Workshops, paint makers and small process plants move oils, oil-based paints and thin slurries between drums, tanks and mixers. They often have no safe electric supply beside the liquid, but they do have compressed air. They need an air-operated double diaphragm pump that bolts to a skid. It must prime itself, run dry when the drum empties, stall against a shut valve and start again when the valve opens. Some of the liquids give off flammable vapour, so the whole pump must be earthed from one point. Both liquid ports face the same end, to suit the skid's pipework.

We expect to sell 5,000 a year, as a middle-priced product: cost matters, but a pump that leaks or sticks costs us more. We machine, assemble and test in house. Foundries, moulders, rubber and plastics firms, sheet-metal shops, platers and stockists of standard parts supply the rest.

| Item | Target or limit |
|---|---|
| Flow, open outlet | at least 320 L/min at no more than 200 cycles/min |
| Air main | 2 to 8 bar, not oiled |
| Pressure in any part | 8 bar, held for hours at stall |
| Solids in the liquid | up to 4.8 mm |
| Liquid temperature | up to 60 °C |
| Liquid ports | 1-1/2 NPT (ASME B1.20.1) |
| Air inlet and exhaust | 1/2 NPT and 3/4 NPT |
| Skid | four M12 studs on a 152 mm square |
| Room, with silencer | 425 long × 300 deep × 550 mm high |
| Mass, dry | 18 kg at most |
| Service | moving parts and seals of the air valve changed with the pump bolted down and piped |

**Design reasoning**

**What 320 L/min asks for**

At 200 cycles a minute, 320 L/min is 1.6 L a cycle, or 0.8 L from each diaphragm. I want some margin for slip past the checks. With 116 mm plates and a 184 mm opening at the fluid covers, the working area is π/3 × (58² + 58 × 92 + 92²) = 17,970 mm². A 50 mm stroke then gives 1.80 L a cycle and 360 L/min.

**Loads at stall and on an empty drum**

- Stall puts 8 bar on a fluid cover out to the diaphragm's bead: 0.8 × π × 107² = 28.8 kN, or 2.9 kN on each of ten M10 screws.
- An empty drum is worse for the shaft. Air drives one diaphragm out with no liquid ahead of it, until the other side's plate hits its stop. The shaft then carries up to 0.8 × 17,970 = 14.4 kN. On an M12 bolt's 84 mm² that is 171 MPa.

**Choices weighed**

| Question | Chosen | Alternative | Why it loses |
|---|---|---|---|
| Diaphragm and stroke | 75.6 mm effective radius, 50 mm stroke | 56 mm radius | 0.8 L needs 81 mm of stroke; four chamber depths grow by 15.6 mm each and the pump is 445 mm long, over the 425 |
| Diaphragm form | one rolling fold | flat sheet | the 42 mm between the clamped flats must reach about 49 mm at a 25 mm offset, a 17% stretch that the woven ply cannot give |
| Main valve's drive | air pistons with a pilot | shaft pushes the valve | at a crawl the valve can stop halfway, with nothing left to move it |
| Main valve | flat sliding cup | close-fitting spool | it needs a fine clearance in unoiled, dirty air; a cup is pressed onto its plate and takes up its own wear |
| Body metal | aluminium | cast iron | over 10 kg of aluminium castings would become over 26 kg |

**Layout**

The air valve and shaft sit in a centre housing, with an air cover, diaphragm and fluid cover at each end. An inlet manifold with the feet joins the chambers below, and an outlet manifold joins them above. The valve opens upward, with about 127 mm free between its cover screws and the outlet pipe. Air enters at the front; the silencer points forward and down at 45°.

**A diaphragm that rolls**

The web is 3 mm nitrile over a 0.5 mm nylon ply. Its fold holds an estimated 54 mm of ply, and the stroke's ends need about 49. It rolls on 4 mm radii at plates and covers. The 10 mm outer bead is squeezed to 8.5 mm in its grooves. At the middle, the air side plate's spigot meets the steel fluid side plate, so the shaft bolt clamps metal, not rubber.

**An air valve that cannot rest in the middle**

Near the end of a stroke the incoming plate meets a pilot pin standing 6.8 mm above the air cover's floor. The pin slides a pilot block over three 4 mm ports. After 4 mm the ports begin to change over, which leaves 2.8 mm before the plate lands. The block then vents one actuator piston and holds that signal for the whole next stroke.

The vented piston pulls with 0.8 × π × 14² = 493 N. The cup is pressed down by at most 0.8 × π × 16² = 643 N, which at a friction of 0.2 resists with 129 N. The ratio is 3.8, and both forces scale with pressure.

The cup moves 11 mm. Each main port is about 155 mm² in the valve plate. The cored passage behind it narrows with its draft to about 13.2 mm, or 137 mm². At 360 L/min the air runs at about 44 m/s there.

**Checks that let grit by**

Each 46 mm ball sits on a 45° bevel in a rubber seat with a 32 mm bore. It lifts 10 mm, which opens 7.1 mm across the bevel. The cage leaves 5.5 mm round a centred ball, and 4.1 mm on the tight side when the ball leans between two ribs. The 12 mm seats stand in 10.5 mm counterbores, so the manifold screws squeeze them 12.5% and they seal the joints too.

**Gaskets that do not carry the screws**

The air covers and valve cover seal on 1.5 mm foam. A lip and pads 1 mm high on each cover land on the housing. They set the squeeze at a third and take the screws' load.

**Materials and processes at 5,000 a year**

| Pieces | Material | Process and what it asks |
|---|---|---|
| Centre housing, fluid covers, manifolds | aluminium A356 | gravity die cast with cores, then machined; draft, 1.5 mm of stock on sealing faces |
| Air covers, valve cover, carriage, air side plates | aluminium A380 | pressure die cast; thin ribbed walls; air covers machined |
| Shaft, valve plate | stainless 304 | shaft turned and ground; plate cut, milled and ground |
| Pilot pins | stainless 303 | turned and ground |
| Fluid side plates | steel S355, zinc | blanked, edge turned round toward the rubber |
| Shaft bearings | conductive acetal | moulded, then turned where they slide |
| Other bearings, pistons | acetal | moulded, then turned where they seal or slide |
| Valve cup, pilot block | conductive acetal | moulded to size; thin, cored walls |
| Diaphragms, seats, plate seal | nitrile | compression moulded, the diaphragms over their ply |
| Gaskets | polyethylene foam | steel-rule die; webs of about 3 mm |
| Serial plate | aluminium 5052 | blanked |

Acetal runs dry against metal, which suits unoiled air. The pistons run acetal in acetal, so their wear is to be tested. Screws, O-rings, U-cups, balls and the silencer are bought.

The shaft bearings, pilot block and valve cup are in a carbon-filled grade of at most 10 Ω·m. In plain acetal they would leave the shaft with its plates, the pilot pins and the valve carriage without a path to earth. The longest path runs from a pin through the block to the valve plate: about 25 mm through at least 5 mm², or 10 × 0.025 / 0.000005 = 50 kΩ. A touch only 0.2 mm across adds 10 / (2 × 0.0002) = 25 kΩ at each end. That makes 100 kΩ, and 1 MΩ is low enough to drain static. The block holds the pins with a little play, but a pin slides only while the block or a plate moves it, so it is earthed while it rubs.

**Order of assembly**

1. Shaft U-cups and six bearings go into the housing.
2. Through the top go the valve plate on its seal, pilot pins, pistons, pilot block, then carriage and cup. Gasket and cover close it.
3. Air covers, then the shaft.
4. On each shaft end: air side plate, diaphragm, fluid side plate, O-ring and bolt.
5. Fluid covers, with the two long screws at the bottom.
6. Lower balls, seats and inlet manifold; upper seats, balls and outlet manifold.
7. Silencer, earthing screw and serial plate, then a leak test.

**Check against the brief**

| Target | Verdict |
|---|---|
| 320 L/min at 200 cycles/min | displacement is 360 at the full 50 mm stroke, but 319 if the pump turns where the pilot trips; the valve's changeover time, which sets the stroke at speed, is to be worked out, and delivered flow to be tested |
| Air from 2 bar, not oiled | to be tested; seal friction does not fall with pressure as the cup's does |
| 8 bar, held | not shown yet: the loads on the cover screws and shaft bolt are above, but the castings' stresses and the bolt's preload and fatigue are to be worked out before release; to be proof and cycle tested |
| Solids 4.8 mm | the checks pass them: they leave 5.5 mm round a centred ball and 4.1 mm at the tightest place when it leans, but the ball is loose and a grain pushes it back, as 46 + 2 × 4.8 = 55.6 mm fits the 57 mm cage; the diaphragm's fold comes within an estimated 2 mm of the chamber's wall, so wear from trapped grit is to be tested |
| 60 °C | to be tested, chiefly the foam's lasting squeeze |
| NPT ports | met: 1-1/2 for the liquid, both facing the same end, 1/2 for the air inlet and 3/4 for the exhaust |
| Four M12 on 152 mm | met: 14.5 mm open slots |
| 425 × 300 × 550 mm | met: 383 × 269 × 483 |
| 18 kg | met by estimate, 15 to 16.5 kg; to be weighed |
| Valve service in place | met: six screws for the cover, three more for the valve plate and its seal, and the moving parts and seals lift out upward |
| Priming, dry running, restart | to be tested |
| Earthing from one point | open for the silencer, which is plain PP and must give way to a metal or conductive one; met for the metal parts by the sum above: the screw earths the housing, and conductive acetal ties the shaft with its plates, the pilot pins and the valve carriage to it through about 100 kΩ at most; in plain acetal a static spark from them could light vapour. The conductive grade costs more, and its dry friction, wear and snap fit on the pins are to be tested; continuity to every metal part to be tested |
| Middle price | not costed |

Trade-offs I accept, and points still open:

- At a crawl the pump turns round where the pilot trips, after 44 mm, and gives only 1.6 L a cycle.
- The stroke's stop is metal on metal, with no bumper.
- The main valve has no detent; only air holds it over.
- The upper seats have no locating bore in the fluid covers and must be centred by hand.
- The air cover's bead groove beside the screws has the least fatigue reserve, and the valve cover is highly stressed at its pads' roots. Both stay open: their stresses must be set against the alloy's fatigue strength, and the sections thickened if they fall short. Both go on a pressure-cycle test.
- The thick places in the housing and in the fluid covers' ducts may hold small voids, so the first castings are sectioned.

design.py (build123d, millimetres) builds the pieces and their assembly, and ends with product, the parts list, where each made piece names the folder of its shop programs. Part 1 of 2:

FILE: design.py
"""Air-operated double diaphragm pump, 1-1/2 inch, aluminium."""
import math
from functools import cache

from build123d import *


BAR, SOLIDS, AIR_BORE = 8, 4.8, 8.2
DRAFT, CORE_DRAFT = 1.5, 1
LEAN, CORE_LEAN = math.tan(math.radians(DRAFT)), math.tan(math.radians(CORE_DRAFT))
DIE_STOCK, GRAVITY_STOCK = 0.5, 1.5  # left on the machined faces of the castings
PRESS, BUSH_LEAD, SEAL_LEAD = 0.1, 0.3, (0.4, 1.2)  # the acetal bearings' interference, and lead-ins for the seat and for a seal

# Threads: major diameter, pitch, tap drill. Pipe threads follow ASME B1.20.1: they narrow 1:16, and their sizes hold at the port's face
M5, M8, M10, M12 = (5, 0.8, 4.2), (8, 1.25, 6.8), (10, 1.5, 8.5), (12, 1.75, 10.2)
M5_CLEAR, M8_CLEAR, M10_CLEAR = 5.5, 9, 11
HEADS = {5: (7, 11.4, 5.6), 8: (10, 17, 8.1), 10: (13, 20.8, 9.2), 12: (15, 24.7, 11.5)}  # ISO 4162: flats, flange, height
FLUID_THREAD, AIR_THREAD = (48.05, 2.209, 44.6), (21.22, 1.814, 18.4)  # 1-1/2 NPT, 1/2 NPT
EXHAUST_THREAD, DRAIN_THREAD = (26.57, 1.814, 23.75), (10.24, 0.941, 8.8)  # 3/4 NPT, 1/8 NPT
TAPER, MADE_UP, ROOT_FLAT, PIPE_CHAMFER = 1 / 16, 7.5, 0.1, 1.9  # a fitting is tight after 7.5 turns: 4.5 by hand and 3 by wrench
LID_TAP, HUB_TAP, FLANGE_TAP, AIR_TAP, DRAIN_TAP, EXHAUST_TAP = 10.5, 16, 23, 15, 7, 24  # depths

# Heights above the floor, and places along the shaft
INLET_Z, LOWER_JOINT_Z, SHAFT_Z, UPPER_JOINT_Z, OUTLET_Z = 38, 70.5, 227, 375, 451
HOUSING_END, RIM_X, LEG_X, PORT_X = 54, 105.5, 143.5, 197
FOAM, FOAM_FITTED = 1.5, 1  # gaskets of cross-linked closed-cell polyethylene, 350 kg/m3, 525 as fitted; each cover's lip and pads set the squeeze
HUB_X = HOUSING_END + FOAM_FITTED

# Covers
RIM_R, RIM_T, BOLT_R, BOLTS, BOSS_D = 132.5, 12.5, 120.5, 10, 23
AIR_COVER_H, AIR_BOSS_H, AIR_RIB, BUMP_D, BUMP_Z = RIM_X - HUB_X, 19, 5, 30, 4.5
AIR_FLOOR, HUB_SEAT, HUB_BOLT_R, HUB_RECESS_R = 6, 10, 61, 68.5
HUB_PAD_D, HUB_PAD_GAP, HUB_BOSS_D = 16, 5, 22  # the pad under each hub screw, its gap to the lip, and the housing's boss under pad and gasket
FLUID_BOSS_H, LONG_BOSS_H, FLUID_RIB, CROWN_R, CROWN_H, CROWN_CAP = 16, 71, 6.5, 44.5, 68.5, 6
DUCT_Z, DUCT_R, DRAIN_Y, DRAIN_D, DRAIN_MOUTH = LEG_X - RIM_X, 25, -69, 22, 14
COVER_TOP, COVER_BOTTOM, LUG_X, LUG_H = UPPER_JOINT_Z - SHAFT_Z, LOWER_JOINT_Z - SHAFT_Z, 35.5, 21

# Manifolds
PIPE_R, PORT_R, PORT_L, LEG_R, LEG_H = 26, 32, 38, 36.5, 51
FLANGE_R, FLANGE_T, PAD_T = 37.5, 8.5, 15.5
UPPER_SPOT_FACE, LOWER_SPOT_FACE = 24, 22  # the lower ones leave a rim of 1.5 on their pads
UPPER_BOLT, UPPER_LUG, LOWER_BOLT, LOWER_LUG = 49, 11.5, 41, 12.5
FOOT_PITCH, FOOT_W, FOOT_TIP, FOOT_HEEL, FOOT_ARCH, FOOT_T, FOOT_SLOT = 152, 39, 90, 59, 3, 7, 14.5
BORE_R, WATERWAY_R, THROAT_R, PORT_CORE_R, PORT_DEPTH, PORT_TURNS, PORT_MOUTH = 21, 20, 17, 20, 26, 10, 49

# Ball checks
BALL_D, BALL_LIFT, CAGE_R, CAGE_RIB = 46, 10, 28.5, 5
SEAT_D, SEAT_BORE, SEAT_T, SEAT_DEPTH, SEAT_BEVEL, SEAT_ANGLE = 65, 32, 12, 10.5, 8, 45
SEAT_Z = (SEAT_DEPTH - SEAT_T) / 2
BALL_Z = SEAT_Z + SEAT_T - SEAT_BEVEL + (BALL_D / 2 / math.cos(math.radians(SEAT_ANGLE)) - SEAT_BORE / 2) / math.tan(math.radians(SEAT_ANGLE))

# Shaft and diaphragms
SHAFT_D, SHAFT_L, SHAFT_FLATS, FLATS_L, SHAFT_TAP, SHAFT_LEAD = 22, 172, 19, 10, 34, (0.7, 2)
RUBBER, RUBBER_FITTED, PLY, PLATE_R, FLUID_PLATE_T, SPIGOT_R = 3, 2.4, 0.5, 58, 8, 10
BEAD_R, BEAD_D, GROOVE_W, GROOVE_DEPTH, CHAMBER_R, CLAMP_EDGE = 107, 10, 12, 4.25, 96, 4
ANCHOR_R, ANCHOR_D, ANCHOR_W, ANCHOR_DEPTH = 48, 4, 6.5, 1.7  # the inner bead, and its groove in the air side plate
LIP_R, ROLL_R, DIAPHRAGM_HOLE_R = CHAMBER_R - CLAMP_EDGE, CLAMP_EDGE + RUBBER / 2, SPIGOT_R + 0.2
FOLD = [(PLATE_R - 0.5, 0, ROLL_R), (75, 28, 15), (LIP_R + 0.5, 0, ROLL_R)]  # the convolution's corners: radius, height, bend; it keeps a tenth of slack at the stroke's ends
AIR_PLATE_H = RIM_X - RUBBER_FITTED / 2 - SHAFT_L / 2
BOLT_SEAL_D, BOLT_SEAL_DEPTH, PLATE_HOLE, AIR_PLATE_HOLE = 17.4, 1.6, 12.5, 13
HALF_STROKE = SHAFT_L / 2 - HUB_X - AIR_FLOOR
U_CUP_D, U_CUP_H, U_CUP_GROOVE, SHAFT_BORE = 28, 4, 5, 23.2

# Centre housing, about the shaft's axis
HOUSING_R, HOUSING_WALL = 70, 4.5
PAD_Y, PAD_W, PAD_TOP, PAD_BOTTOM, AIR_INLET_Z, AIR_BOSS_R = 73, 58, 26.5, -19, 46, 15
PANEL_DEPTH, SERIAL_W, SERIAL_H, SERIAL_Z, SERIAL_T, RIVET_X, EARTH_Z, EARTH_TAP = 1, 53, 22, 13, 0.5, 20.5, -7.5, 9.5
RIVET_D, RIVET_L, RIVET_HOLE = 2.5, 4.8, 2.2  # No. 2 drive screw
EXHAUST_OFFSET, EXHAUST_FACE, EXHAUST_BOSS_D = 14.5, 78, 40
MUFFLER_D, MUFFLER_L, MUFFLER_NECK, MUFFLER_IN, MUFFLER_TURN = 51, 97, 22, 14, -35
DECK_Z, LID_X, LID_FRONT, LID_BACK, LID_SEAT, LID_T, LID_RELIEF, LID_LIP = 60.5, 32.5, -24.5, 63.5, 3.5, 5, 6.7, 1.2
LID_SCREWS = [(side * 27, y) for y in (-18, 0, 57.5) for side in (-1, 1)]
FRONT_PAD_X, FRONT_PAD_Y, BACK_PAD_X, BACK_PAD_Y, GASKET_PLAY = 24.7, 3, 23, 53.5, 0.3  # inner corners of the pads under these screws
SHAFT_BUSH_D, PISTON_BUSH_D, PIN_BUSH_D, BUSH_L, PISTON_BUSH_L = 30, 31, 10, 24, 25
PASSAGE_Z, PASSAGE_D, SIGNAL_Z, SIGNAL_DEPTH = 13, 14, 19, 3

# Air valve
VALVE_Y, PISTON_Z, PIN_Z, SLIDE_Z = 25.5, 42.5, 34.5, 28
VALVE_PLATE_T, PLATE_SEAL, PLATE_SEAL_FITTED, PLATE_SEAL_W, SEAL_GROOVE = 3.8, 2, 1.6, 1.3, 2
FLOOR_Z = SLIDE_Z - VALVE_PLATE_T
PLATE_SCREWS = [(-13, -12), (13, -12), (0, 48.5)]
POCKET_X, PILOT_POCKET_X = 27.3, 21.5
POCKET = [(PILOT_POCKET_X, -19.5, 3), (PILOT_POCKET_X, 6.5, 2), (POCKET_X, 6.5, 2.5), (POCKET_X, 46, 3), (17, 58.5, 3)]
VALVE_PLATE = [(19.5, -18, 4), (19.5, 8, 4), (23, 13, 4), (23, 41, 5), (9, 55, 5)]
CUP_R, CUP_BORE_R, CUP_H, CUP_SHELF, CUP_SPIGOT_R, CUP_GLAND, VALVE_SHIFT = 16, 12.5, 5.5, 2.5, 12.2, 1.6, 5.5
SEAL_R = (CUP_R + CUP_BORE_R) / 2
SEAL_CROSSING = VALVE_Y - math.sqrt(SEAL_R**2 - VALVE_SHIFT**2)
CARRIAGE_Z, KNOB_X, KNOB_R, KNOB_T, NECK_R, NECK_L, NECK_FILLET, PISTON_L, NOSE_R = 50, 16.2, 7.2, 3, 5, 2.7, 0.8, 29, 11.5
NOSE_Z, HEEL_Z, PISTON_R = HUB_X - VALVE_SHIFT - KNOB_X, PISTON_L - 3.5, U_CUP_D / 2 - 0.2
PILOT_PORT, PILOT_PITCH, PIN_D, PIN_NECK, PIN_KNOB_X, PIN_KNOB_T, PIN_SEAL_X = 4, 8, 6.4, 4, 12.1, 2.5, 38
PILOT_SHIFT, PIN_GROOVE, PIN_CHAMFER, BARB = PILOT_PITCH / 2, 2, 0.4, 0.3
CLAW_ROOT = 1.2  # radius at the roots of the pilot block's claws, which the pins pull on at every stroke
PIN_SLOT_X, PIN_SLOT_R, PIN_SLOT_H, PIN_SLOT_Y = 16.6, 10, 7, 10  # slots that let the pins pass into the main pocket and out through the top
PILOT_SPARE = 1.2  # travel that the pilot has left when a plate meets its cover
PIN_L = HUB_X + AIR_FLOOR + PILOT_SHIFT - PIN_KNOB_X - PILOT_SPARE

# Bearings: seat, bore, length
SHAFT_BUSH, PISTON_BUSH, PIN_BUSH = (SHAFT_BUSH_D, SHAFT_D + 0.25, BUSH_L), (PISTON_BUSH_D, U_CUP_D, PISTON_BUSH_L), (PIN_BUSH_D, PIN_D + 0.2, BUSH_L)

UP = (Align.CENTER, Align.CENTER, Align.MIN)
CUT = Mode.SUBTRACT


def outline(corners, plane=Plane.XZ):
    """A face through corners (u, v), or (u, v, radius) where they are rounded."""
    with BuildSketch(plane) as face:
        Polygon(*[corner[:2] for corner in corners], align=None)
        for u, v, *radius in corners:
            if radius:
                fillet(face.vertices().sort_by_distance((u, v))[0], radius[0])
    return face.sketch


def corners_of(sketch):
    """The vertices at which a sketch's outline turns sharply."""
    def sharp(vertex):
        a, b = (edge.tangent_at(vertex) for edge in sketch.edges().sort_by_distance(vertex)[:2])
        return a.cross(b).length > 0.01
    return [vertex for vertex in sketch.vertices() if sharp(vertex)]


def both_sides(corners):
    return corners + [(-u, *rest) for u, *rest in corners[::-1]]


def circle_of(radius, count, start=0):
    return [tuple(Vector(radius, 0).rotate(Axis.Z, start + 360 * k / count))[:2] for k in range(count)]


def drafted(sketch, length, angle=DRAFT, mode=Mode.ADD):
    """Extrudes a sketch so that it narrows by the draft angle."""
    prisms = []
    for face in sketch.faces():
        base = Plane(face) if length > 0 else Plane(face).reverse()
        prism = Solid.extrude(face, base.z_dir * abs(length))
        prisms.append(prism.draft(prism.faces().sort_by(Axis(base.origin, base.z_dir))[1:-1], base, angle) if angle else prism)
    add(prisms, mode=mode)


def rounds(plane, points, d, length, angle=0, mode=Mode.ADD):
    """Round bosses or holes, from a plane."""
    with BuildSketch(plane) as circles:
        with Locations(*points):
            Circle(d / 2)
    drafted(circles.sketch, length, angle, mode)


def tapped(plane, points, thread, depth):
    d, pitch, core = thread
    with BuildPart() as hole:
        revolve(outline([(0, 0), (d / 2, 0), (d / 2, -depth), (core / 2, -depth), (core / 2, -depth - 2 * pitch), (0, -depth - 2 * pitch)]))
    with Locations(plane), Locations(*points):
        add(hole.part, mode=CUT)


def taper_tapped(plane, at, thread, depth):
    d, pitch, core = thread
    edge, run_out = d / 2 + PIPE_CHAMFER, -depth - 2 * pitch
    with BuildPart() as hole:
        revolve(outline([(0, 0), (edge, 0), ((d - PIPE_CHAMFER * TAPER) / 2, -PIPE_CHAMFER), ((d - depth * TAPER) / 2, -depth), (core / 2, -depth), (core / 2, run_out), (0, run_out)]))
    with Locations(plane), Locations(at):
        add(hole.part, mode=CUT)


def midway(thread):
    """A pipe thread by its major diameter halfway along a tight fitting."""
    d, pitch, core = thread
    return round(d - MADE_UP / 2 * pitch * TAPER, 2), pitch, core


def block(plane, u0, u1, v0, v1, length, both=False, mode=Mode.ADD):
    """A box with draft, from a plane."""
    with BuildPart() as box:
        drafted(outline([(u0, v0), (u1, v0), (u1, v1), (u0, v1)], plane), length)
        if both:
            mirror(about=plane)
    add(box.part, mode=mode)


def rib(corners, width, root, top, angle=DRAFT):
    """A radial rib along x, as wide as given at its top and wider at its root."""
    foot = width / 2 + abs(top - root) * math.tan(math.radians(angle))
    with BuildPart() as web:
        extrude(outline(corners), width, both=True)
        extrude(outline(both_sides([(foot, root), (width / 2, top)]), Plane.YZ), RIM_R, mode=Mode.INTERSECT)
    return web.part


def diamond(bolt, lug, plane):
    """A two-bolt flange with its bolts along the plane's y."""
    slant = math.asin((FLANGE_R - lug) / bolt)
    wide, long = FLANGE_R / math.cos(slant), FLANGE_R / math.sin(slant)
    return outline([(wide, 0, FLANGE_R), (0, long, lug), (-wide, 0, FLANGE_R), (0, -long, lug)], plane)


COVER_BOLTS = circle_of(BOLT_R, BOLTS)
SHORT_BOLTS, LONG_BOLTS = COVER_BOLTS[:7] + COVER_BOLTS[9:], COVER_BOLTS[7:9]
HUB_BOLTS = circle_of(HUB_BOLT_R, 6, 30)
PASSAGES = [(-VALVE_Y, PASSAGE_Z), (VALVE_Y, PASSAGE_Z)]
PILOT_PORTS = [(k * PILOT_PITCH, 0) for k in (-1, 0, 1)]
RIVETS = [(-RIVET_X, SERIAL_Z), (RIVET_X, SERIAL_Z)]
END, DECK, FLOOR, PAD = Plane.YZ.offset(HOUSING_END), Plane.XY.offset(DECK_Z), Plane.XY.offset(FLOOR_Z), Plane.XZ.offset(PAD_Y)
PANEL = PAD.offset(-PANEL_DEPTH)
EXHAUST = Plane(Rot(135, 0, 0) * Pos(0, -EXHAUST_OFFSET, EXHAUST_FACE))
TOP_FLANGE = Plane((0, COVER_TOP, DUCT_Z), x_dir=(0, 0, 1), z_dir=(0, 1, 0))
BOTTOM_FLANGE = Plane((0, COVER_BOTTOM, DUCT_Z), x_dir=(0, 0, 1), z_dir=(0, 1, 0))


# Centre housing


def valve_ports():
    """The lens-shaped exhaust port, and the curved port on each side of it."""
    with BuildSketch() as lens:
        for side, mode in ((1, Mode.ADD), (-1, Mode.INTERSECT)):
            with Locations((side * VALVE_SHIFT, VALVE_Y)):
                Circle(CUP_BORE_R, mode=mode)
        fillet(corners_of(lens), 3)
    with BuildSketch() as curved:
        with Locations((VALVE_SHIFT, VALVE_Y)):
            Circle(CUP_BORE_R)
        with Locations((-VALVE_SHIFT, VALVE_Y)):
            Circle(CUP_R, mode=CUT)
        fillet(corners_of(curved), 1.8)
        mirror(about=Plane.YZ)
    return lens.sketch, curved.sketch


@cache
def housing_body():
    """The outside of the casting."""
    with BuildPart() as body:
        rounds(Plane.YZ.offset(-HOUSING_END - GRAVITY_STOCK), [(0, 0)], 2 * HOUSING_R, 2 * (HOUSING_END + GRAVITY_STOCK))
        box = [(LID_X + 1, 20), (LID_X, LID_BACK, 5)]
        extrude(outline(both_sides(box), Plane.XY.offset(FLOOR_Z)), DECK_Z + GRAVITY_STOCK - FLOOR_Z)
        depth = PAD_Y + LID_FRONT - 5
        grow = depth * CORE_LEAN
        with BuildSketch(PAD.offset(-depth)) as pad:
            with Locations((0, (PAD_TOP + PAD_BOTTOM) / 2)):
                RectangleRounded(PAD_W + 2 * grow, PAD_TOP - PAD_BOTTOM + 2 * grow, 5)
            with Locations((0, AIR_INLET_Z)):
                Circle(AIR_BOSS_R + grow)
                Rectangle(19, 25, align=(Align.CENTER, Align.MAX))
            fillet(corners_of(pad), 2)
        drafted(pad.sketch, depth, CORE_DRAFT)
        with BuildSketch(PAD) as panels:
            with Locations((0, SERIAL_Z)):
                RectangleRounded(SERIAL_W + 1, SERIAL_H + 1, 2.5)
            with Locations((0, EARTH_Z - 1)):
                RectangleRounded(SERIAL_W + 1, 17, 2.5)
        drafted(panels.sketch, -PANEL_DEPTH, 10, CUT)
        lug = [(-10, EARTH_Z - 9, 0.8), (0, EARTH_Z - 9, 0.8), (-10, EARTH_Z + 1, 0.8)]  # keeps the earth wire under its screw
        drafted(outline(lug, PANEL), 9)
        with BuildSketch(PANEL) as earth_mark:
            for width, height, z in ((1.2, 5, 2.5), (8, 1.2, 0), (5.5, 1.2, -2.6), (3, 1.2, -5.2)):
                with Locations((19, EARTH_Z + z)):
                    Rectangle(width, height)
        drafted(earth_mark.sketch, 0.6, 10)
        rounds(EXHAUST.offset(-25), [(0, 0)], EXHAUST_BOSS_D + 1, 25, DRAFT)
    return body.part


@cache
def housing_end_core():
    """What is cored from each end: the curved exhaust cavity, the air passages and the bores' leads."""
    face, reach = END.offset(GRAVITY_STOCK), HOUSING_END + GRAVITY_STOCK
    piston, pin = (VALVE_Y, PISTON_Z), (0, PIN_Z)
    with BuildPart() as core:
        with BuildSketch(face) as cavity:
            Circle(HOUSING_R - HOUSING_WALL)
            Polygon((0, 0), PASSAGES[1], HUB_BOLTS[0], (70, 70), (0, 70), pin, PASSAGES[0], align=None, mode=CUT)
            for points, d in (([(0, 0)], SHAFT_BUSH_D), (PASSAGES, PASSAGE_D), ([pin], PIN_BUSH_D)):
                with Locations(*points):
                    Circle(d / 2 + HOUSING_WALL, mode=CUT)
            with Locations(*HUB_BOLTS):
                Circle(HUB_BOSS_D / 2, mode=CUT)
            fillet(corners_of(cavity), 2.5)
        drafted(cavity.sketch, -reach, CORE_DRAFT)
        block(Plane.YZ, LID_FRONT, 1, FLOOR_Z - 5, HOUSING_R, PILOT_POCKET_X + 6.5, mode=CUT)
        block(Plane.YZ, -HOUSING_R, EARTH_TAP + 5.5 - PAD_Y + PANEL_DEPTH, EARTH_Z - 5.5, EARTH_Z + 5.5, 5.5, mode=CUT)  # keeps the earthing screw's hole blind
        block(Plane.YZ, LID_FRONT - 7, 1, DECK_Z - 5, HOUSING_R, LID_X + 5, mode=CUT)  # backs the cover's seat
        block(Plane.YZ, LID_FRONT, 1, DECK_Z - 15, HOUSING_R, LID_X + 5, mode=CUT)  # takes its front screws
        block(Plane.YZ, 5, HOUSING_R, FLOOR_Z - 5, HOUSING_R, LID_X, mode=CUT)
        block(Plane.YZ, 5, VALVE_Y + 16, 7, FLOOR_Z, CUP_R + 6, mode=CUT)
        block(Plane.YZ, VALVE_Y, PLATE_SCREWS[2][1] + 6, 8, FLOOR_Z, 6, mode=CUT)
        rounds(PAD, [(0, AIR_INLET_Z)], 27, -PAD_Y - LID_FRONT - 1, mode=CUT)
        rounds(face, [(0, 0)], SHAFT_D + 4, -BUSH_L - U_CUP_GROOVE, CORE_DRAFT)
        rounds(face, [(0, 0)], SHAFT_D, -reach, CORE_DRAFT)
        rounds(face, [piston], U_CUP_D - 1, POCKET_X - 2 - reach, CORE_DRAFT)
        rounds(face, PASSAGES[1:], PASSAGE_D + 0.5, CUP_BORE_R - reach, CORE_DRAFT)
        rounds(face, PASSAGES[:1], PASSAGE_D + 0.5, 2.5 - reach, CORE_DRAFT)
    return core.part


@cache
def housing_top_core():
    """The seat of the valve cover, the valve pocket and its ports."""
    lens, curved = valve_ports()
    with BuildPart() as core:
        seat = [(LID_X, LID_FRONT - 0.5, 3), (LID_X, HOUSING_R)]
        drafted(outline(both_sides(seat), DECK.offset(GRAVITY_STOCK + 15)), -15, CORE_DRAFT)
        drafted(outline(both_sides(POCKET), DECK.offset(GRAVITY_STOCK)), FLOOR_Z - DECK_Z, CORE_DRAFT)
        drafted(FLOOR.offset(GRAVITY_STOCK) * lens, -FLOOR_Z - 12, CORE_DRAFT)
        drafted(FLOOR.offset(GRAVITY_STOCK) * curved, PASSAGE_Z - 2 - FLOOR_Z)
    return core.part


@cache
def housing_port_cores():
    with BuildPart() as inlet:
        rounds(PAD, [(0, AIR_INLET_Z)], AIR_THREAD[2] - 2, -PAD_Y - LID_FRONT - 8, CORE_DRAFT)
    with BuildPart() as exhaust:
        rounds(EXHAUST, [(0, 0)], EXHAUST_THREAD[2] - 2, -EXHAUST_TAP, CORE_DRAFT)
    return inlet.part, exhaust.part


def lid_recess():
    return outline(both_sides([(LID_X + 1, LID_FRONT - 2, 3.5), (LID_X + 1, HOUSING_R + 5, 3.5)]), Plane.XY)


def plate_seat():
    return offset(outline(both_sides(VALVE_PLATE), Plane.XY), 0.5, mode=Mode.PRIVATE)

@cache
def make_housing():
    with BuildPart() as end_cuts:
        rounds(END, [(0, 0)], 2 * HOUSING_R + 2, 2 * GRAVITY_STOCK)
        rounds(END, [(0, 0)], SHAFT_BUSH_D, -BUSH_L)
        rounds(END, [(0, 0)], U_CUP_D, -BUSH_L - U_CUP_GROOVE)
        rounds(END, [(0, 0)], SHAFT_BORE, -HOUSING_END)  # backs the U-cup, and passes the pilot's exhaust round the shaft
        rounds(END, [(VALVE_Y, PISTON_Z)], PISTON_BUSH_D, -PISTON_BUSH_L)
        rounds(END, [(VALVE_Y, PISTON_Z)], U_CUP_D + 0.5, POCKET_X - 1 - HOUSING_END)
        rounds(END, [(0, PIN_Z)], PIN_BUSH_D, -BUSH_L)
        rounds(END, [(0, PIN_Z)], PIN_D + 0.6, PILOT_POCKET_X - 1 - HOUSING_END)
        rounds(END, [(0, SIGNAL_Z)], PILOT_PORT, PILOT_PITCH - HOUSING_END)
        with BuildSketch(END):  # leads the pilot's signal to the piston's outer end
            SlotArc(Edge.make_line((0, SIGNAL_Z), (VALVE_Y, PISTON_Z)), PILOT_PORT)
        extrude(amount=-SIGNAL_DEPTH)
        with BuildSketch(Plane.XY.offset(PIN_Z)):
            SlotArc(Edge.make_line((PIN_SLOT_X, 0), (PIN_SLOT_X, PIN_SLOT_Y)), 2 * PIN_SLOT_R)
        extrude(amount=PIN_SLOT_H / 2, both=True)
        mirror(about=Plane.YZ)
    with BuildPart() as housing:
        add(housing_body())
        add([housing_end_core(), housing_end_core().mirror(Plane.YZ), housing_top_core(), *housing_port_cores()], mode=CUT)
        add(end_cuts.part, mode=CUT)
        for end in (END, Plane.YZ.offset(-HOUSING_END).reverse()):
            tapped(end, HUB_BOLTS, M8, HUB_TAP)
        extrude(DECK * lid_recess(), 15, mode=CUT)
        extrude(FLOOR * plate_seat(), GRAVITY_STOCK + 1, mode=CUT)
        tapped(DECK, LID_SCREWS, M5, LID_TAP)
        tapped(FLOOR, PLATE_SCREWS, M5, LID_TAP)
        rounds(FLOOR, PILOT_PORTS[::2], PILOT_PORT, SIGNAL_Z - 2.5 - FLOOR_Z, mode=CUT)
        rounds(FLOOR, PILOT_PORTS[1:2], PILOT_PORT, -FLOOR_Z - 21, mode=CUT)
        taper_tapped(PAD, (0, AIR_INLET_Z), AIR_THREAD, AIR_TAP)
        tapped(PANEL, [(0, EARTH_Z)], M5, EARTH_TAP)
        rounds(PANEL, RIVETS, RIVET_HOLE, -RIVET_L - 0.7, mode=CUT)
        taper_tapped(EXHAUST, (0, 0), EXHAUST_THREAD, EXHAUST_TAP)
    return housing.part


def lid_outline(plane):
    return outline(both_sides([(LID_X, LID_FRONT, 5), (LID_X, LID_BACK, 5)]), plane)


def gasket_seat(plane):
    """What the valve cover's lip and pads fence in; they bear on the housing, and the pads take the screws' load."""
    side, front, back = LID_X - LID_LIP, LID_FRONT + LID_LIP, LID_BACK - LID_LIP
    corners = [(FRONT_PAD_X, front, 1), (FRONT_PAD_X, FRONT_PAD_Y, 0.5), (side, FRONT_PAD_Y + 1.8, 1), (side, BACK_PAD_Y, 1), (BACK_PAD_X, BACK_PAD_Y, 4), (BACK_PAD_X, back, 1)]
    return outline(both_sides(corners), plane)


def lid_holes():
    with BuildPart() as holes:
        rounds(Plane.XY.offset(LID_SEAT), LID_SCREWS, 5.8, -LID_SEAT - FOAM_FITTED, 3)
    return holes.part


def make_valve_cover():
    """z = 0 is the gasket's seat."""
    foot = Plane.XY.offset(-FOAM_FITTED)
    with BuildPart() as cover:
        drafted(lid_outline(foot), FOAM_FITTED + LID_T, 3)
        drafted(gasket_seat(foot), FOAM_FITTED, 10, CUT)
        with BuildSketch(Plane.XY.offset(LID_SEAT)):
            for x, y in LID_SCREWS[2:]:  # the screws' heads sit low
                with Locations((x + math.copysign(20 - LID_RELIEF, x), y + math.copysign(20 - LID_RELIEF, y - 1))):
                    RectangleRounded(40, 40, 5)
        extrude(amount=LID_T, mode=CUT)
        add(lid_holes(), mode=CUT)
    return cover.part


def make_valve_cover_gasket():
    with BuildPart() as gasket:
        extrude(offset(gasket_seat(Plane.XY), -GASKET_PLAY, mode=Mode.PRIVATE), FOAM)
        extrude(outline(both_sides([(u - 0.3, *rest) for u, *rest in POCKET]), Plane.XY), FOAM, mode=CUT)
    return gasket.part


def make_air_cover_gasket():
    """It runs all round each pad, and so seals the screws' holes."""
    with BuildPart() as gasket:
        Cylinder(HUB_RECESS_R - 0.2, FOAM, align=UP)
        for points, d in (*hub_holes(), ([(-VALVE_Y, PISTON_Z), (VALVE_Y, PISTON_Z)], 2 * NOSE_R + 2)):
            rounds(Plane.XY, points, d, FOAM, mode=CUT)
        extrude(hub_pads(GASKET_PLAY, HUB_BOLT_R + M8[0] / 2 + 0.2), FOAM, mode=CUT)
    return gasket.part


def hub_holes():
    """For the shaft, the pilot pin and the air."""
    return ([(0, 0)], SHAFT_D + 2), ([(0, PIN_Z)], PIN_D + 1.6), (PASSAGES, PASSAGE_D)


def hub_pads(grow=0, reach=HUB_RECESS_R - HUB_PAD_GAP):
    """A pad round each hub screw takes its load to the housing; it ends short of the lip, to let the gasket by."""
    with BuildSketch() as pads:
        with Locations(*HUB_BOLTS):
            Circle(HUB_PAD_D / 2 + grow)
        Circle(reach, mode=Mode.INTERSECT)
    return pads.sketch


# Air valve


def seal_track(width):
    """Two rings round the main ports, tied to a ladder round the pilot's."""
    with BuildSketch() as ring:
        Circle(SEAL_R + width / 2)
        Circle(SEAL_R - width / 2, mode=CUT)
    with BuildSketch() as track:
        RectangleRounded(3 * PILOT_PITCH + width, PILOT_PITCH + width, width / 2)
        with Locations(*PILOT_PORTS):
            Rectangle(PILOT_PITCH - width, PILOT_PITCH - width, mode=CUT)
        with Locations((0, PILOT_PITCH / 2)):
            Rectangle(width, SEAL_CROSSING - PILOT_PITCH / 2, align=(Align.CENTER, Align.MIN))
        with Locations((-VALVE_SHIFT, VALVE_Y), (VALVE_SHIFT, VALVE_Y)):
            add(ring.sketch)
    return track.sketch


def make_valve_plate():
    with BuildPart() as plate:
        with BuildSketch():
            add(outline(both_sides(VALVE_PLATE), Plane.XY))
            add(valve_ports(), mode=CUT)
        extrude(amount=VALVE_PLATE_T)
        rounds(Plane.XY, PILOT_PORTS, PILOT_PORT, VALVE_PLATE_T, mode=CUT)
        rounds(Plane.XY, PLATE_SCREWS, M5_CLEAR, VALVE_PLATE_T, mode=CUT)
        extrude(seal_track(SEAL_GROOVE), PLATE_SEAL_FITTED, mode=CUT)  # so fine a cutter cannot reach the pocket's floor, so the seal's groove is in the plate
    return plate.part


def make_plate_seal():
    """A moulded web, 70 Shore A; the groove backs it on both sides."""
    with BuildPart() as seal:
        extrude(seal_track(PLATE_SEAL_W), PLATE_SEAL)
    return seal.part


def make_valve_cup():
    gland = CUP_SPIGOT_R + CUP_GLAND
    with BuildPart() as cup:
        revolve(outline([(CUP_BORE_R, 0), (CUP_R, 0), (CUP_R - 0.1, CUP_H), (gland + 0.3, CUP_H), (gland, CUP_H - 0.6), (gland, CUP_SHELF), (CUP_BORE_R + 0.05, CUP_SHELF)]))
    return cup.part


def make_carriage():
    """z = 0 is the underside of its deck. The air presses its shoulder on the cup."""
    end = KNOB_X + KNOB_T + NECK_L - 0.3
    half = end - 1
    shoulder, top = SLIDE_Z + CUP_H - CARRIAGE_Z, DECK_Z + FOAM_FITTED - CARRIAGE_Z - 0.6
    fork, neck, spigot = KNOB_X + KNOB_T + 0.1, PISTON_Z - CARRIAGE_Z, CUP_SPIGOT_R
    with BuildPart() as carriage:
        with BuildSketch():
            RectangleRounded(2 * half, 2 * CUP_R, 2)
        extrude(amount=2.5)
        revolve(outline([(0, 0), (CUP_R - 0.4, 0), (CUP_R - 0.8, shoulder), (spigot + 0.04, shoulder), (spigot - 0.06, shoulder - 4), (spigot - 1.6, shoulder - 4), (spigot - 2.2, -1, 2), (0, -1)]))
        for y in (-12, -4, 4, 12):
            block(Plane.XY.offset(2.5), 1 - half, half - 1, y - 1.5, y + 1.5, top - 2.5)
        gap = NECK_R + NECK_FILLET
        notch = both_sides([(gap + 0.3, neck - 5), (gap, neck + gap, gap - 0.3)])
        for side in (-1, 1):  # each fork is the end wall of a box round the piston's knob
            block(Plane.XY, side * 11, side * end, -KNOB_R - 3.3, KNOB_R + 3.3, neck - 4.5)
            block(Plane.XY.offset(neck - 4.5), side * (KNOB_X - 0.7), side * (fork + 0.3), -KNOB_R - 0.7, KNOB_R + 0.7, 4.5 - neck, mode=CUT)
            extrude(outline(notch, Plane.YZ.offset(side * (fork + 1.5))), 2, both=True, mode=CUT)
    return carriage.part


def make_piston():
    """z = 0 is the end of its knob. Its nose lands on the air cover, so that the neck only has to move the valve."""
    lip, base, stem = HEEL_Z - U_CUP_GROOVE, SHAFT_D / 2, KNOB_T + NECK_L
    knob = [(0, 0), (KNOB_R, 0, 0.5), (KNOB_R, KNOB_T), (NECK_R, KNOB_T, NECK_FILLET), (NECK_R, stem, NECK_FILLET), (KNOB_R, stem), (KNOB_R, lip - 3, 1)]
    head = [(base + 1.5, lip - 2.5), (base + 1.5, lip), (base, lip), (base, HEEL_Z), (PISTON_R, HEEL_Z), (PISTON_R, PISTON_L), (NOSE_R, PISTON_L), (NOSE_R - 0.1, NOSE_Z)]
    hollow = [(base - 2.3, NOSE_Z), (base - 2.6, lip, 1), (4.4, lip, 1), (4.2, stem + 3, 2), (2.1, stem, 2), (2, KNOB_T - 0.7, 1.5), (0, KNOB_T - 0.7)]
    with BuildPart() as piston:
        revolve(outline(knob + head + hollow))
        block(Plane.XY.offset(NOSE_Z), -2, 2, -NOSE_R - 1, NOSE_R + 1, -2, mode=CUT)  # lets the pilot's air in under the nose
    return piston.part


def make_pilot_block():
    """z = 0 is its sliding face."""
    axis, body, top = PIN_Z - SLIDE_Z, PIN_KNOB_X, 14
    fork, half = PIN_KNOB_X + PIN_KNOB_T + 0.2, PILOT_POCKET_X - (DECK_Z + GRAVITY_STOCK - SLIDE_Z - 2.5) * CORE_LEAN - PILOT_SHIFT
    foot, neck = (3 * PILOT_PITCH - PILOT_PORT) / 2, PIN_NECK / 2
    side = [(foot, 0), (foot, 2.5), (body - 0.2, 2.5), (body, top - 2.5, CLAW_ROOT), (fork, top - 2.5, CLAW_ROOT), (fork + 0.2, 2.5), (half, 2.5), (half, top)]
    with BuildPart() as pilot:
        extrude(outline(both_sides(side)), 5, both=True)
        extrude(outline(both_sides([(4.75, 0), (5, top)]), Plane.YZ), half, both=True, mode=Mode.INTERSECT)
        with BuildSketch() as hollow:
            RectangleRounded(PILOT_PITCH + PILOT_PORT, PILOT_PORT + 0.6, 2)
        drafted(hollow.sketch, 3, mode=CUT)
        with BuildSketch(Plane.XY.offset(top)) as coring:
            RectangleRounded(2 * body - 4.5, 5.5, 1)
        drafted(coring.sketch, 5.5 - top, CORE_DRAFT, CUT)
        claw = both_sides([(neck + 0.6, 2.5), (neck - BARB, axis - 2), (neck - BARB, axis - 1.35), (neck + 0.2, axis - 1.35), (neck + 0.2, top - 2.5, CLAW_ROOT)])
        for x in (fork - CLAW_ROOT, -half):
            extrude(outline(claw, Plane.YZ.offset(x)), half - fork + CLAW_ROOT, mode=CUT)
    return pilot.part


def make_pilot_pin():
    r, neck, seal = PIN_D / 2, PIN_NECK / 2, PIN_SEAL_X - PIN_KNOB_X - PIN_GROOVE / 2
    with BuildPart() as pin:
        revolve(outline([(0, 0), (r, 0), (r, PIN_KNOB_T), (neck, PIN_KNOB_T), (neck, PIN_KNOB_T + NECK_L), (r, PIN_KNOB_T + NECK_L), (r, seal), (neck, seal), (neck, seal + PIN_GROOVE), (r, seal + PIN_GROOVE), (r, PIN_L), (0, PIN_L)]))
        chamfer(pin.edges().group_by(Axis.Z)[0] + pin.edges().group_by(Axis.Z)[-1], PIN_CHAMFER)
    return pin.part


def bearing(seat, bore, length):
    """z = 0 is its inner end, from which the pistons and pins bring their seals in."""
    r, (step, lead) = (seat + PRESS) / 2, SEAL_LEAD
    with BuildPart() as bush:
        revolve(outline([(bore / 2, lead), (bore / 2 + step, 0), (r - BUSH_LEAD, 0), (r, 1), (r, length), (bore / 2, length)]))
    return bush.part


def make_shaft_bearing():
    return bearing(*SHAFT_BUSH)


def signal_gaps():
    """The pilot's signal passes between four lugs, which reach the air cover's gasket and keep the bearing in."""
    root = Plane.XY.offset(PISTON_BUSH_L - SIGNAL_DEPTH)
    with BuildPart() as gaps:
        rounds(root, [(0, 0)], PISTON_BUSH_D + 4, SIGNAL_DEPTH + 1)
        for turn in (0, 90):
            block(root.rotated((0, 0, turn)), -20, 20, -1.2, 1.2, SIGNAL_DEPTH + 1, mode=CUT)
    return gaps.part


def make_piston_bearing():
    with BuildPart() as bush:
        add(bearing(*PISTON_BUSH))
        add(signal_gaps(), mode=CUT)
    return bush.part


def make_pin_bearing():
    return bearing(*PIN_BUSH)


# Covers


def air_cover_holes():
    with BuildPart() as holes:
        for points, d in (*hub_holes(), (HUB_BOLTS, M8_CLEAR)):
            rounds(Plane.XY.offset(HUB_SEAT), points, d + 0.6, -HUB_SEAT - FOAM_FITTED - DIE_STOCK, DRAFT)
    return holes.part


@cache
def air_cover_casting():
    """z = 0 is the gasket's seat, and the rim's face is at the top. A lip round the gasket and a pad at each screw bear on the housing."""
    face, back, ring = AIR_COVER_H, AIR_COVER_H - RIM_T, AIR_COVER_H - AIR_BOSS_H
    top, web, inner, outer = face + DIE_STOCK, face - 7.5, BEAD_R - GROOVE_W / 2, BEAD_R + GROOVE_W / 2
    lip = [(0, -DIE_STOCK), (HUB_RECESS_R - DIE_STOCK, -DIE_STOCK), (HUB_RECESS_R - 0.2, -FOAM_FITTED - DIE_STOCK), (HOUSING_R, -FOAM_FITTED - DIE_STOCK)]
    dish = [*lip, (HOUSING_R + 0.5, 18, 8), (CHAMBER_R, web, 3), (109.7, web, 1.5), (110, ring, 1), (113.5, ring, 1), (113.9, web, 1.5),
            (118, web + 3, 3), (127, web + 3, 1.5), (127.3, back, 1), (RIM_R - 0.3, back, 1.5), (RIM_R, top), (0, top)]
    room = [(0, AIR_FLOOR), (HOUSING_R - 4.8, AIR_FLOOR, 2), (HOUSING_R - 4.3, 20.5, 8), (CHAMBER_R, face - RUBBER_FITTED / 2, 4), (inner, face - RUBBER_FITTED / 2, 0.8),
            (inner + 0.3, face - GROOVE_DEPTH, 1.5), (outer - 0.3, face - GROOVE_DEPTH, 1.5), (outer, top), (0, top)]
    long_rib = rib([(60, BUMP_Z), (75.5, BUMP_Z), (86, 21, 60), (101, ring), (112, ring), (112, web + 2), (60, web + 2)], AIR_RIB - 0.5, web + 2, BUMP_Z, CORE_DRAFT)
    short_rib = rib([(77, 26), (77.3, 22.5), (91, 25, 50), (103, ring), (114, ring), (120, back, 5), (129, back), (129, web + 3.5), (77, web + 3.5)], AIR_RIB, web + 3.5, 22)
    with BuildPart() as cover:
        revolve(outline(dish))
        with PolarLocations(0, BOLTS):
            add(long_rib)
        with PolarLocations(0, BOLTS, 180 / BOLTS):
            add(short_rib)
        rounds(Plane.XY.offset(web + 4), COVER_BOLTS, BOSS_D - 0.5, ring - web - 4, DRAFT)
        rounds(Plane.XY.offset(30), HUB_BOLTS, BUMP_D + 1, BUMP_Z - 30, DRAFT)
        revolve(outline(room), mode=CUT)
        rounds(Plane.XY.offset(AIR_FLOOR), HUB_BOLTS, 23, HUB_SEAT - AIR_FLOOR, 10)
        rounds(Plane.XY.offset(30), HUB_BOLTS, 22, HUB_SEAT - 30, DRAFT, mode=CUT)
        drafted(Pos(0, 0, -DIE_STOCK) * hub_pads(DIE_STOCK, HUB_RECESS_R - HUB_PAD_GAP + DIE_STOCK), -FOAM_FITTED, 10)
        add(air_cover_holes(), mode=CUT)
        rounds(Plane.XY.offset(top), COVER_BOLTS, 8.3, ring - top, CORE_DRAFT, mode=CUT)
    return cover.part


def make_air_cover():
    with BuildPart() as cover:
        add(air_cover_casting())
        rounds(Plane.XY.offset(-FOAM_FITTED), [(0, 0)], 2 * RIM_R + 2, FOAM_FITTED + AIR_COVER_H, mode=Mode.INTERSECT)
        with BuildSketch():  # the gasket's seat
            Circle(HUB_RECESS_R)
            add(hub_pads(), mode=CUT)
        extrude(amount=-FOAM_FITTED, mode=CUT)
        rounds(Plane.XY.offset(AIR_COVER_H), COVER_BOLTS, M10[0], -AIR_BOSS_H, mode=CUT)
    return cover.part


@cache
def waterway(length):
    """The room over a seat, from the joint's face: four ribs guide the ball and end its lift."""
    stop, guide = BALL_Z + BALL_LIFT + BALL_D / math.sqrt(2), BALL_D / 2 + 1
    mouth, shelf = SEAT_D / 2 - GRAVITY_STOCK, SEAT_DEPTH - GRAVITY_STOCK
    with BuildPart() as room:
        revolve(outline([(0, -5), (mouth, -5), (mouth, shelf), (CAGE_R, shelf), (CAGE_R, 44, 20), (WATERWAY_R, 57, 10), (WATERWAY_R, length), (0, length)]))
        fin = outline([(CAGE_R + 2, SEAT_T), (guide, SEAT_T + 6, 3), (guide, stop - guide, 10), (13, stop - 13, 2.5), (WATERWAY_R + 2, stop - 1), (CAGE_R + 2, stop - 1)])
        for angle in range(0, 360, 90):
            extrude(fin.rotate(Axis.Z, angle), CAGE_RIB / 2, both=True, mode=CUT)
    return room.part


def throat(face):
    """The duct narrows under a seat, and backs its lip."""
    with BuildPart() as ring:
        revolve(outline([(THROAT_R, face + 6), (THROAT_R, face - 3, 5), (WATERWAY_R + 1, face - 12), (WATERWAY_R + 1, face + 6)]))
    return ring.part


def duct_outline(grow, plane):
    return outline(both_sides([(LEG_R + grow, COVER_BOTTOM + 5), (LEG_R + grow, -95, 40), (DUCT_R + grow, -78, 5), (DUCT_R + grow, COVER_TOP - 3)]), plane)


def rim_edge():
    with BuildPart() as cone:
        revolve(outline([(0, -GRAVITY_STOCK), (RIM_R - 0.3, -GRAVITY_STOCK), (RIM_R - 0.3 + 80 * LEAN, 80), (0, 80)]))
    return cone.part

@cache
def fluid_cover_body():
    """The outside of the casting; z = 0 is the rim's face, y is up."""
    low, web, ring = -GRAVITY_STOCK, 8.5, FLUID_BOSS_H
    base, middle = Plane.XY.offset(low), Plane.XY.offset(DUCT_Z)
    cap = CROWN_H - CROWN_CAP  # the crown steps in at its cap, not out, so that the die draws
    dome = [(0, low), (RIM_R + 1, low), (RIM_R + 1, RIM_T), (125.3, RIM_T, 1), (125, web, 1.5), (115.3, web, 1.5), (115, ring, 1), (110, ring, 1), (109.7, web, 1.5), (98, web, 3),
            (97.7, 15, 8), (76, 40, 85), (CROWN_R + 1.2, 55.5, 2), (CROWN_R + 1, cap), (CROWN_R + 0.2, cap), (CROWN_R, CROWN_H, 1.5), (CROWN_R - 3, CROWN_H), (CROWN_R - 3.5, CROWN_H - 1), (0, CROWN_H - 1)]
    long_rib = rib([(40, 5), (112, 5), (112, ring), (103, ring, 4), (79, 45, 100), (42, 63.5), (40, 63.5)], FLUID_RIB, 5, 63.5, CORE_DRAFT)
    short_rib = rib([(72, 5), (128, 5), (128, RIM_T), (120, RIM_T), (115, ring), (102, ring, 4), (89, 31, 60), (73, 42.5)], FLUID_RIB, 5, 42.5)
    with BuildPart() as duct:
        loft([duct_outline(DUCT_Z * LEAN, base), duct_outline(0, middle)])
        revolve(split(duct_outline(0, middle), Plane.YZ, mode=Mode.PRIVATE), Axis(middle.origin, (0, -1, 0)), 180)
        for flange, bolt, lug, length in ((TOP_FLANGE, UPPER_BOLT, UPPER_LUG, -19), (BOTTOM_FLANGE, LOWER_BOLT, LOWER_LUG, 32)):
            with BuildSketch(flange):
                Rectangle(120, 120)
                add(diamond(bolt, lug, Plane.XY), mode=CUT)
            extrude(amount=length, mode=CUT)
    with BuildPart() as lugs:  # filled out on the rim's side, so that the die draws
        extrude(diamond(UPPER_BOLT, UPPER_LUG, TOP_FLANGE), 25, both=True)
        split(bisect_by=middle, keep=Keep.BOTTOM)
        rounds(TOP_FLANGE, [(0, UPPER_BOLT)], 2 * UPPER_LUG, -25)
        block(base, LUG_X, 70, COVER_TOP - LUG_H, COVER_TOP, 80, mode=Mode.INTERSECT)
        mirror(about=Plane.YZ)
    with BuildPart() as top:
        extrude(diamond(UPPER_BOLT, UPPER_LUG, TOP_FLANGE), 12, both=True)
        block(base, -70, 70, COVER_TOP - FLANGE_T - 1, COVER_TOP + 9, 80, mode=Mode.INTERSECT)
    with BuildPart() as bottom:
        block(Plane.XY.offset(5), -LOWER_BOLT - LOWER_LUG - 1.5, LOWER_BOLT + LOWER_LUG + 1.5, -140, -100, DUCT_Z - 5)
        add(rim_edge(), mode=Mode.INTERSECT)
        extrude(diamond(LOWER_BOLT, LOWER_LUG, BOTTOM_FLANGE), 50, both=True)
        block(base, -70, 70, COVER_BOTTOM - 9, -109, 80, mode=Mode.INTERSECT)
        front = DUCT_Z + LOWER_LUG - 0.5  # from here on only the flange is left
        extrude(outline([(COVER_BOTTOM + 14, front), (-100, front), (-100, 80), (COVER_BOTTOM + 13, 80)], Plane.YZ), 70, both=True, mode=CUT)
    with BuildPart() as cover:
        revolve(outline(dome))
        add(rim_edge(), mode=Mode.INTERSECT)
        add([long_rib.rotate(Axis.Z, side + a) for side in (0, 180) for a in (-36, 0, 36)])
        add([short_rib.rotate(Axis.Z, side + a) for side in (0, 180) for a in (-54, -18, 18, 54)])
        rounds(Plane.XY.offset(5), SHORT_BOLTS, BOSS_D, ring - 5, DRAFT)
        block(Plane.XY.offset(5), -35, 35, 108, 121, ring - 5.5)  # ties the top bosses to the duct
        rounds(Plane.XY.offset(5), LONG_BOLTS, BOSS_D + 1, LONG_BOSS_H - 5, CORE_DRAFT)
        with BuildSketch(Plane.XY.offset(5)) as pads:  # ejector pads
            with GridLocations(62, 180, 2, 2):
                SlotOverall(22, 9.5)
        drafted(pads.sketch, 14, 3)
        for feature in (duct, top, lugs, bottom):
            add(feature.part)
        block(middle, -150, 150, COVER_BOTTOM - GRAVITY_STOCK - 1, COVER_TOP + GRAVITY_STOCK + 1, 45, both=True, mode=Mode.INTERSECT)
        rounds(Plane.XY.offset(DUCT_Z), [(0, DRAIN_Y)], DRAIN_D + 3, LONG_BOSS_H - DUCT_Z, 3)
        arrow = [(3, 73), (3, 84), (7, 84), (0.5, 94)]  # shows the way of the flow
        drafted(outline(both_sides(arrow), Plane.XY.offset(DUCT_Z + DUCT_R - 2)), 4.5, 3)
    return cover.part


@cache
def fluid_cover_room():
    """The chamber, with a duct to each flange; their mouths are rounded for the diaphragm."""
    with BuildPart() as room:
        revolve(outline([(0, -GRAVITY_STOCK), (LIP_R, -GRAVITY_STOCK), (LIP_R, 14, 8), (73, 36, 80), (CROWN_R - 5.5, 53, 3), (CROWN_R - 6, CROWN_H - 6.5, 3), (0, CROWN_H - 6.5)]))
        with Locations(BOTTOM_FLANGE):
            add(waterway(COVER_TOP - COVER_BOTTOM + 5))
            fillet(room.edges(Select.NEW), 2)
            add(throat(COVER_TOP - COVER_BOTTOM), mode=CUT)
        rounds(Plane.XY.offset(DUCT_Z + WATERWAY_R + 1), [(0, DRAIN_Y)], DRAIN_MOUTH, -4, 30, CUT)  # floor under the drain boss, which is tapped but not drilled through
    return room.part


def make_fluid_cover():
    inner, outer = BEAD_R - GROOVE_W / 2, BEAD_R + GROOVE_W / 2
    land, crest = RUBBER_FITTED / 2, RUBBER_FITTED / 2 + CLAMP_EDGE + 0.5
    groove = [(0, -1), (outer, -1), (outer, GROOVE_DEPTH, 2), (inner, GROOVE_DEPTH, 2), (inner, land), (LIP_R, land, CLAMP_EDGE), (LIP_R, crest), (0, crest)]
    with BuildPart() as cover:
        add(fluid_cover_body())
        add(fluid_cover_room(), mode=CUT)
        with Locations((0, (COVER_TOP + COVER_BOTTOM) / 2)):
            Box(300, COVER_TOP - COVER_BOTTOM, 100, align=UP, mode=Mode.INTERSECT)
        revolve(outline(groove), mode=CUT)
        rounds(Plane.XY, SHORT_BOLTS, M10_CLEAR, FLUID_BOSS_H, mode=CUT)
        rounds(Plane.XY, LONG_BOLTS, M10_CLEAR, LONG_BOSS_H, mode=CUT)
        rounds(TOP_FLANGE, [(0, -UPPER_BOLT), (0, UPPER_BOLT)], M10[0], -22, mode=CUT)
        rounds(BOTTOM_FLANGE, [(0, 0)], SEAT_D, SEAT_DEPTH, mode=CUT)
        tapped(BOTTOM_FLANGE.reverse(), [(0, -LOWER_BOLT), (0, LOWER_BOLT)], M10, FLANGE_TAP)
        taper_tapped(Plane.XY.offset(LONG_BOSS_H), (0, DRAIN_Y), DRAIN_THREAD, DRAIN_TAP)
    return cover.part


# Manifolds: z = 0 is the axis of the pipe


def pipe():
    with BuildPart() as tube:
        mouth = PORT_X + GRAVITY_STOCK
        revolve(outline([(-LEG_X - PIPE_R, 0), (-LEG_X - PIPE_R, PIPE_R, PIPE_R - 1), (PORT_X - PORT_L - 6, PIPE_R, 4), (PORT_X - PORT_L, PORT_R, 3), (PORT_X - 1.5, PORT_R, 2), (mouth, PORT_R - 3), (mouth + 1, 0)]), Axis.X)
    return tube.part


def pipe_bore():
    port = [(PORT_X - PORT_DEPTH + 1, BORE_R), (PORT_X - PORT_DEPTH + 3, PORT_CORE_R), (PORT_X + 5, PORT_CORE_R), (PORT_X + 5, 0)]
    with BuildPart() as bore:
        revolve(outline([(-LEG_X - BORE_R, 0), (-LEG_X - BORE_R, BORE_R, BORE_R - 1), *port]), Axis.X)
    return bore.part


def joint_flange(bolt, lug):
    """z = 0 is the joint's face, and the pads for the screws' heads are above."""
    with BuildPart() as pads:
        extrude(outline([(lug + 1.5, 0), (lug, bolt + lug, lug - 0.5), (-lug, bolt + lug, lug - 0.5), (-lug - 1.5, 0), (-lug, -bolt - lug, lug - 0.5), (lug, -bolt - lug, lug - 0.5)], Plane.XY), 20)
        extrude(diamond(bolt, lug, Plane.XY), 20, mode=Mode.INTERSECT)
        block(Plane.XZ, -50, 50, 1, PAD_T + 2.7, 70, both=True, mode=Mode.INTERSECT)
    with BuildPart() as flange:
        extrude(diamond(bolt, lug, Plane.XY), 20, both=True)
        block(Plane.XZ, -50, 50, -GRAVITY_STOCK - 1.3, FLANGE_T + 0.5, 70, both=True, mode=Mode.INTERSECT)
        add(pads.part)
    return flange.part


def port_cuts():
    r, floor, lead = FLUID_THREAD[2] / 2, PORT_X - PORT_DEPTH, (PORT_MOUTH - FLUID_THREAD[2]) / (2 - TAPER)
    bore = [(floor, 0), (floor, r - PORT_DEPTH * TAPER / 2), (PORT_X - lead, r - lead * TAPER / 2), (PORT_X, PORT_MOUTH / 2)]
    with BuildPart() as port:
        revolve(outline([*bore, (PORT_X, PORT_R), (PORT_X + 5, PORT_R), (PORT_X + 5, 0)]), Axis.X)
    return port.part


@cache
def port_groove():
    """The tapered thread of a liquid port."""
    d, pitch, core = FLUID_THREAD
    r, x, deep = (d + pitch * TAPER) / 2, PORT_X + pitch, (d - core) / 2 + 0.04
    flank = ROOT_FLAT / 2 + deep * math.tan(math.radians(30))
    turns = PORT_TURNS + 1
    spiral = Edge.make_helix(pitch, turns * pitch, r, (x, 0, 0), (-1, 0, 0), -math.degrees(math.atan(TAPER / 2)))
    helix = Wire([spiral.trim(k / turns, (k + 1) / turns) for k in range(turns)])
    plane = Plane((0, 0, 0), x_dir=(1, 0, 0), z_dir=Vector(1, 0, 0).cross(helix @ 0))
    with BuildPart() as groove:
        sweep(outline([(x - ROOT_FLAT / 2, r), (x + ROOT_FLAT / 2, r), (x + flank, r - deep), (x - flank, r - deep)], plane), helix, is_frenet=True)
    return groove.part


OUTLET_JOINT = Plane.XY.offset(UPPER_JOINT_Z - OUTLET_Z)
INLET_JOINT = Plane((0, 0, LOWER_JOINT_Z - INLET_Z), x_dir=(1, 0, 0), z_dir=(0, 0, -1))
LEGS = [(-LEG_X, 0), (LEG_X, 0)]
FEET = [-FOOT_PITCH / 2, FOOT_PITCH / 2]


def joint_bolts(bolt):
    return [(x, side * bolt) for x, _ in LEGS for side in (-1, 1)]


@cache
def outlet_body():
    with BuildPart() as leg:
        revolve(outline([(0, 1), (FLANGE_R, 1), (FLANGE_R, PAD_T - 0.5), (LEG_R, PAD_T + 0.5), (LEG_R, LEG_H + 1, 4), (PIPE_R - 1.5, LEG_H + 13, 4), (PIPE_R - 1.5, OUTLET_Z - UPPER_JOINT_Z), (0, OUTLET_Z - UPPER_JOINT_Z)]))
        add(joint_flange(UPPER_BOLT, UPPER_LUG))
    with BuildPart() as body:
        add(pipe())
        with Locations(OUTLET_JOINT), Locations(*LEGS):
            add(leg.part)
    return body.part


@cache
def outlet_room():
    with BuildPart() as room:
        add(pipe_bore())
        with Locations(OUTLET_JOINT), Locations(*LEGS):
            add(waterway(OUTLET_Z - UPPER_JOINT_Z))
    return room.part


def machine_manifold(joint, bolt, spot_face):
    rounds(joint, LEGS, 130, -4, mode=CUT)
    rounds(joint, joint_bolts(bolt), M10_CLEAR, PAD_T, mode=CUT)
    rounds(joint.offset(PAD_T), joint_bolts(bolt), spot_face, 4, mode=CUT)
    add(port_cuts(), mode=CUT)
    add(port_groove(), mode=CUT)


def make_outlet_manifold():
    with BuildPart() as manifold:
        add(outlet_body())
        add(outlet_room(), mode=CUT)
        machine_manifold(OUTLET_JOINT, UPPER_BOLT, UPPER_SPOT_FACE)
        rounds(OUTLET_JOINT, LEGS, SEAT_D, SEAT_DEPTH, mode=CUT)
    return manifold.part


def foot():
    """Half a foot, toward -y; z = 0 is the floor."""
    side = [(0, FOOT_ARCH), (-FOOT_HEEL, FOOT_ARCH), (-FOOT_HEEL - 0.5, -3), (-FOOT_TIP, -1), (-FOOT_TIP, 9), (-PIPE_R + 2, INLET_Z - 0.5), (0, INLET_Z + 1)]
    plan = both_sides([(FOOT_W / 2 + 1.1, 4.5), (FOOT_W / 2 - 1, -FOOT_TIP, 4)])
    with BuildPart() as half:
        extrude(outline(side, Plane.YZ), FOOT_W, both=True)
        drafted(outline(plan, Plane.XY.offset(-5)), INLET_Z + 10, 2, Mode.INTERSECT)
        slope = half.faces().filter_by(lambda face: face.normal_at().Z > 0.5).sort_by(SortBy.AREA)[-1]
        fillet(slope.edges().sort_by(SortBy.LENGTH)[-2:], 2.5)
        bolt = Plane.XY.shift_origin((0, -FOOT_PITCH / 2, 0))
        for r, plane in ((FOOT_SLOT / 2, bolt.offset(-5)), (FOOT_SLOT, bolt.offset(FOOT_T).rotated((DRAFT, 0, 0)))):
            with BuildSketch(plane):
                Circle(r)
                Polygon(*both_sides([(r + 0.5, -15), (r, 0)]), align=None)
            extrude(amount=30, mode=CUT)
    return half.part
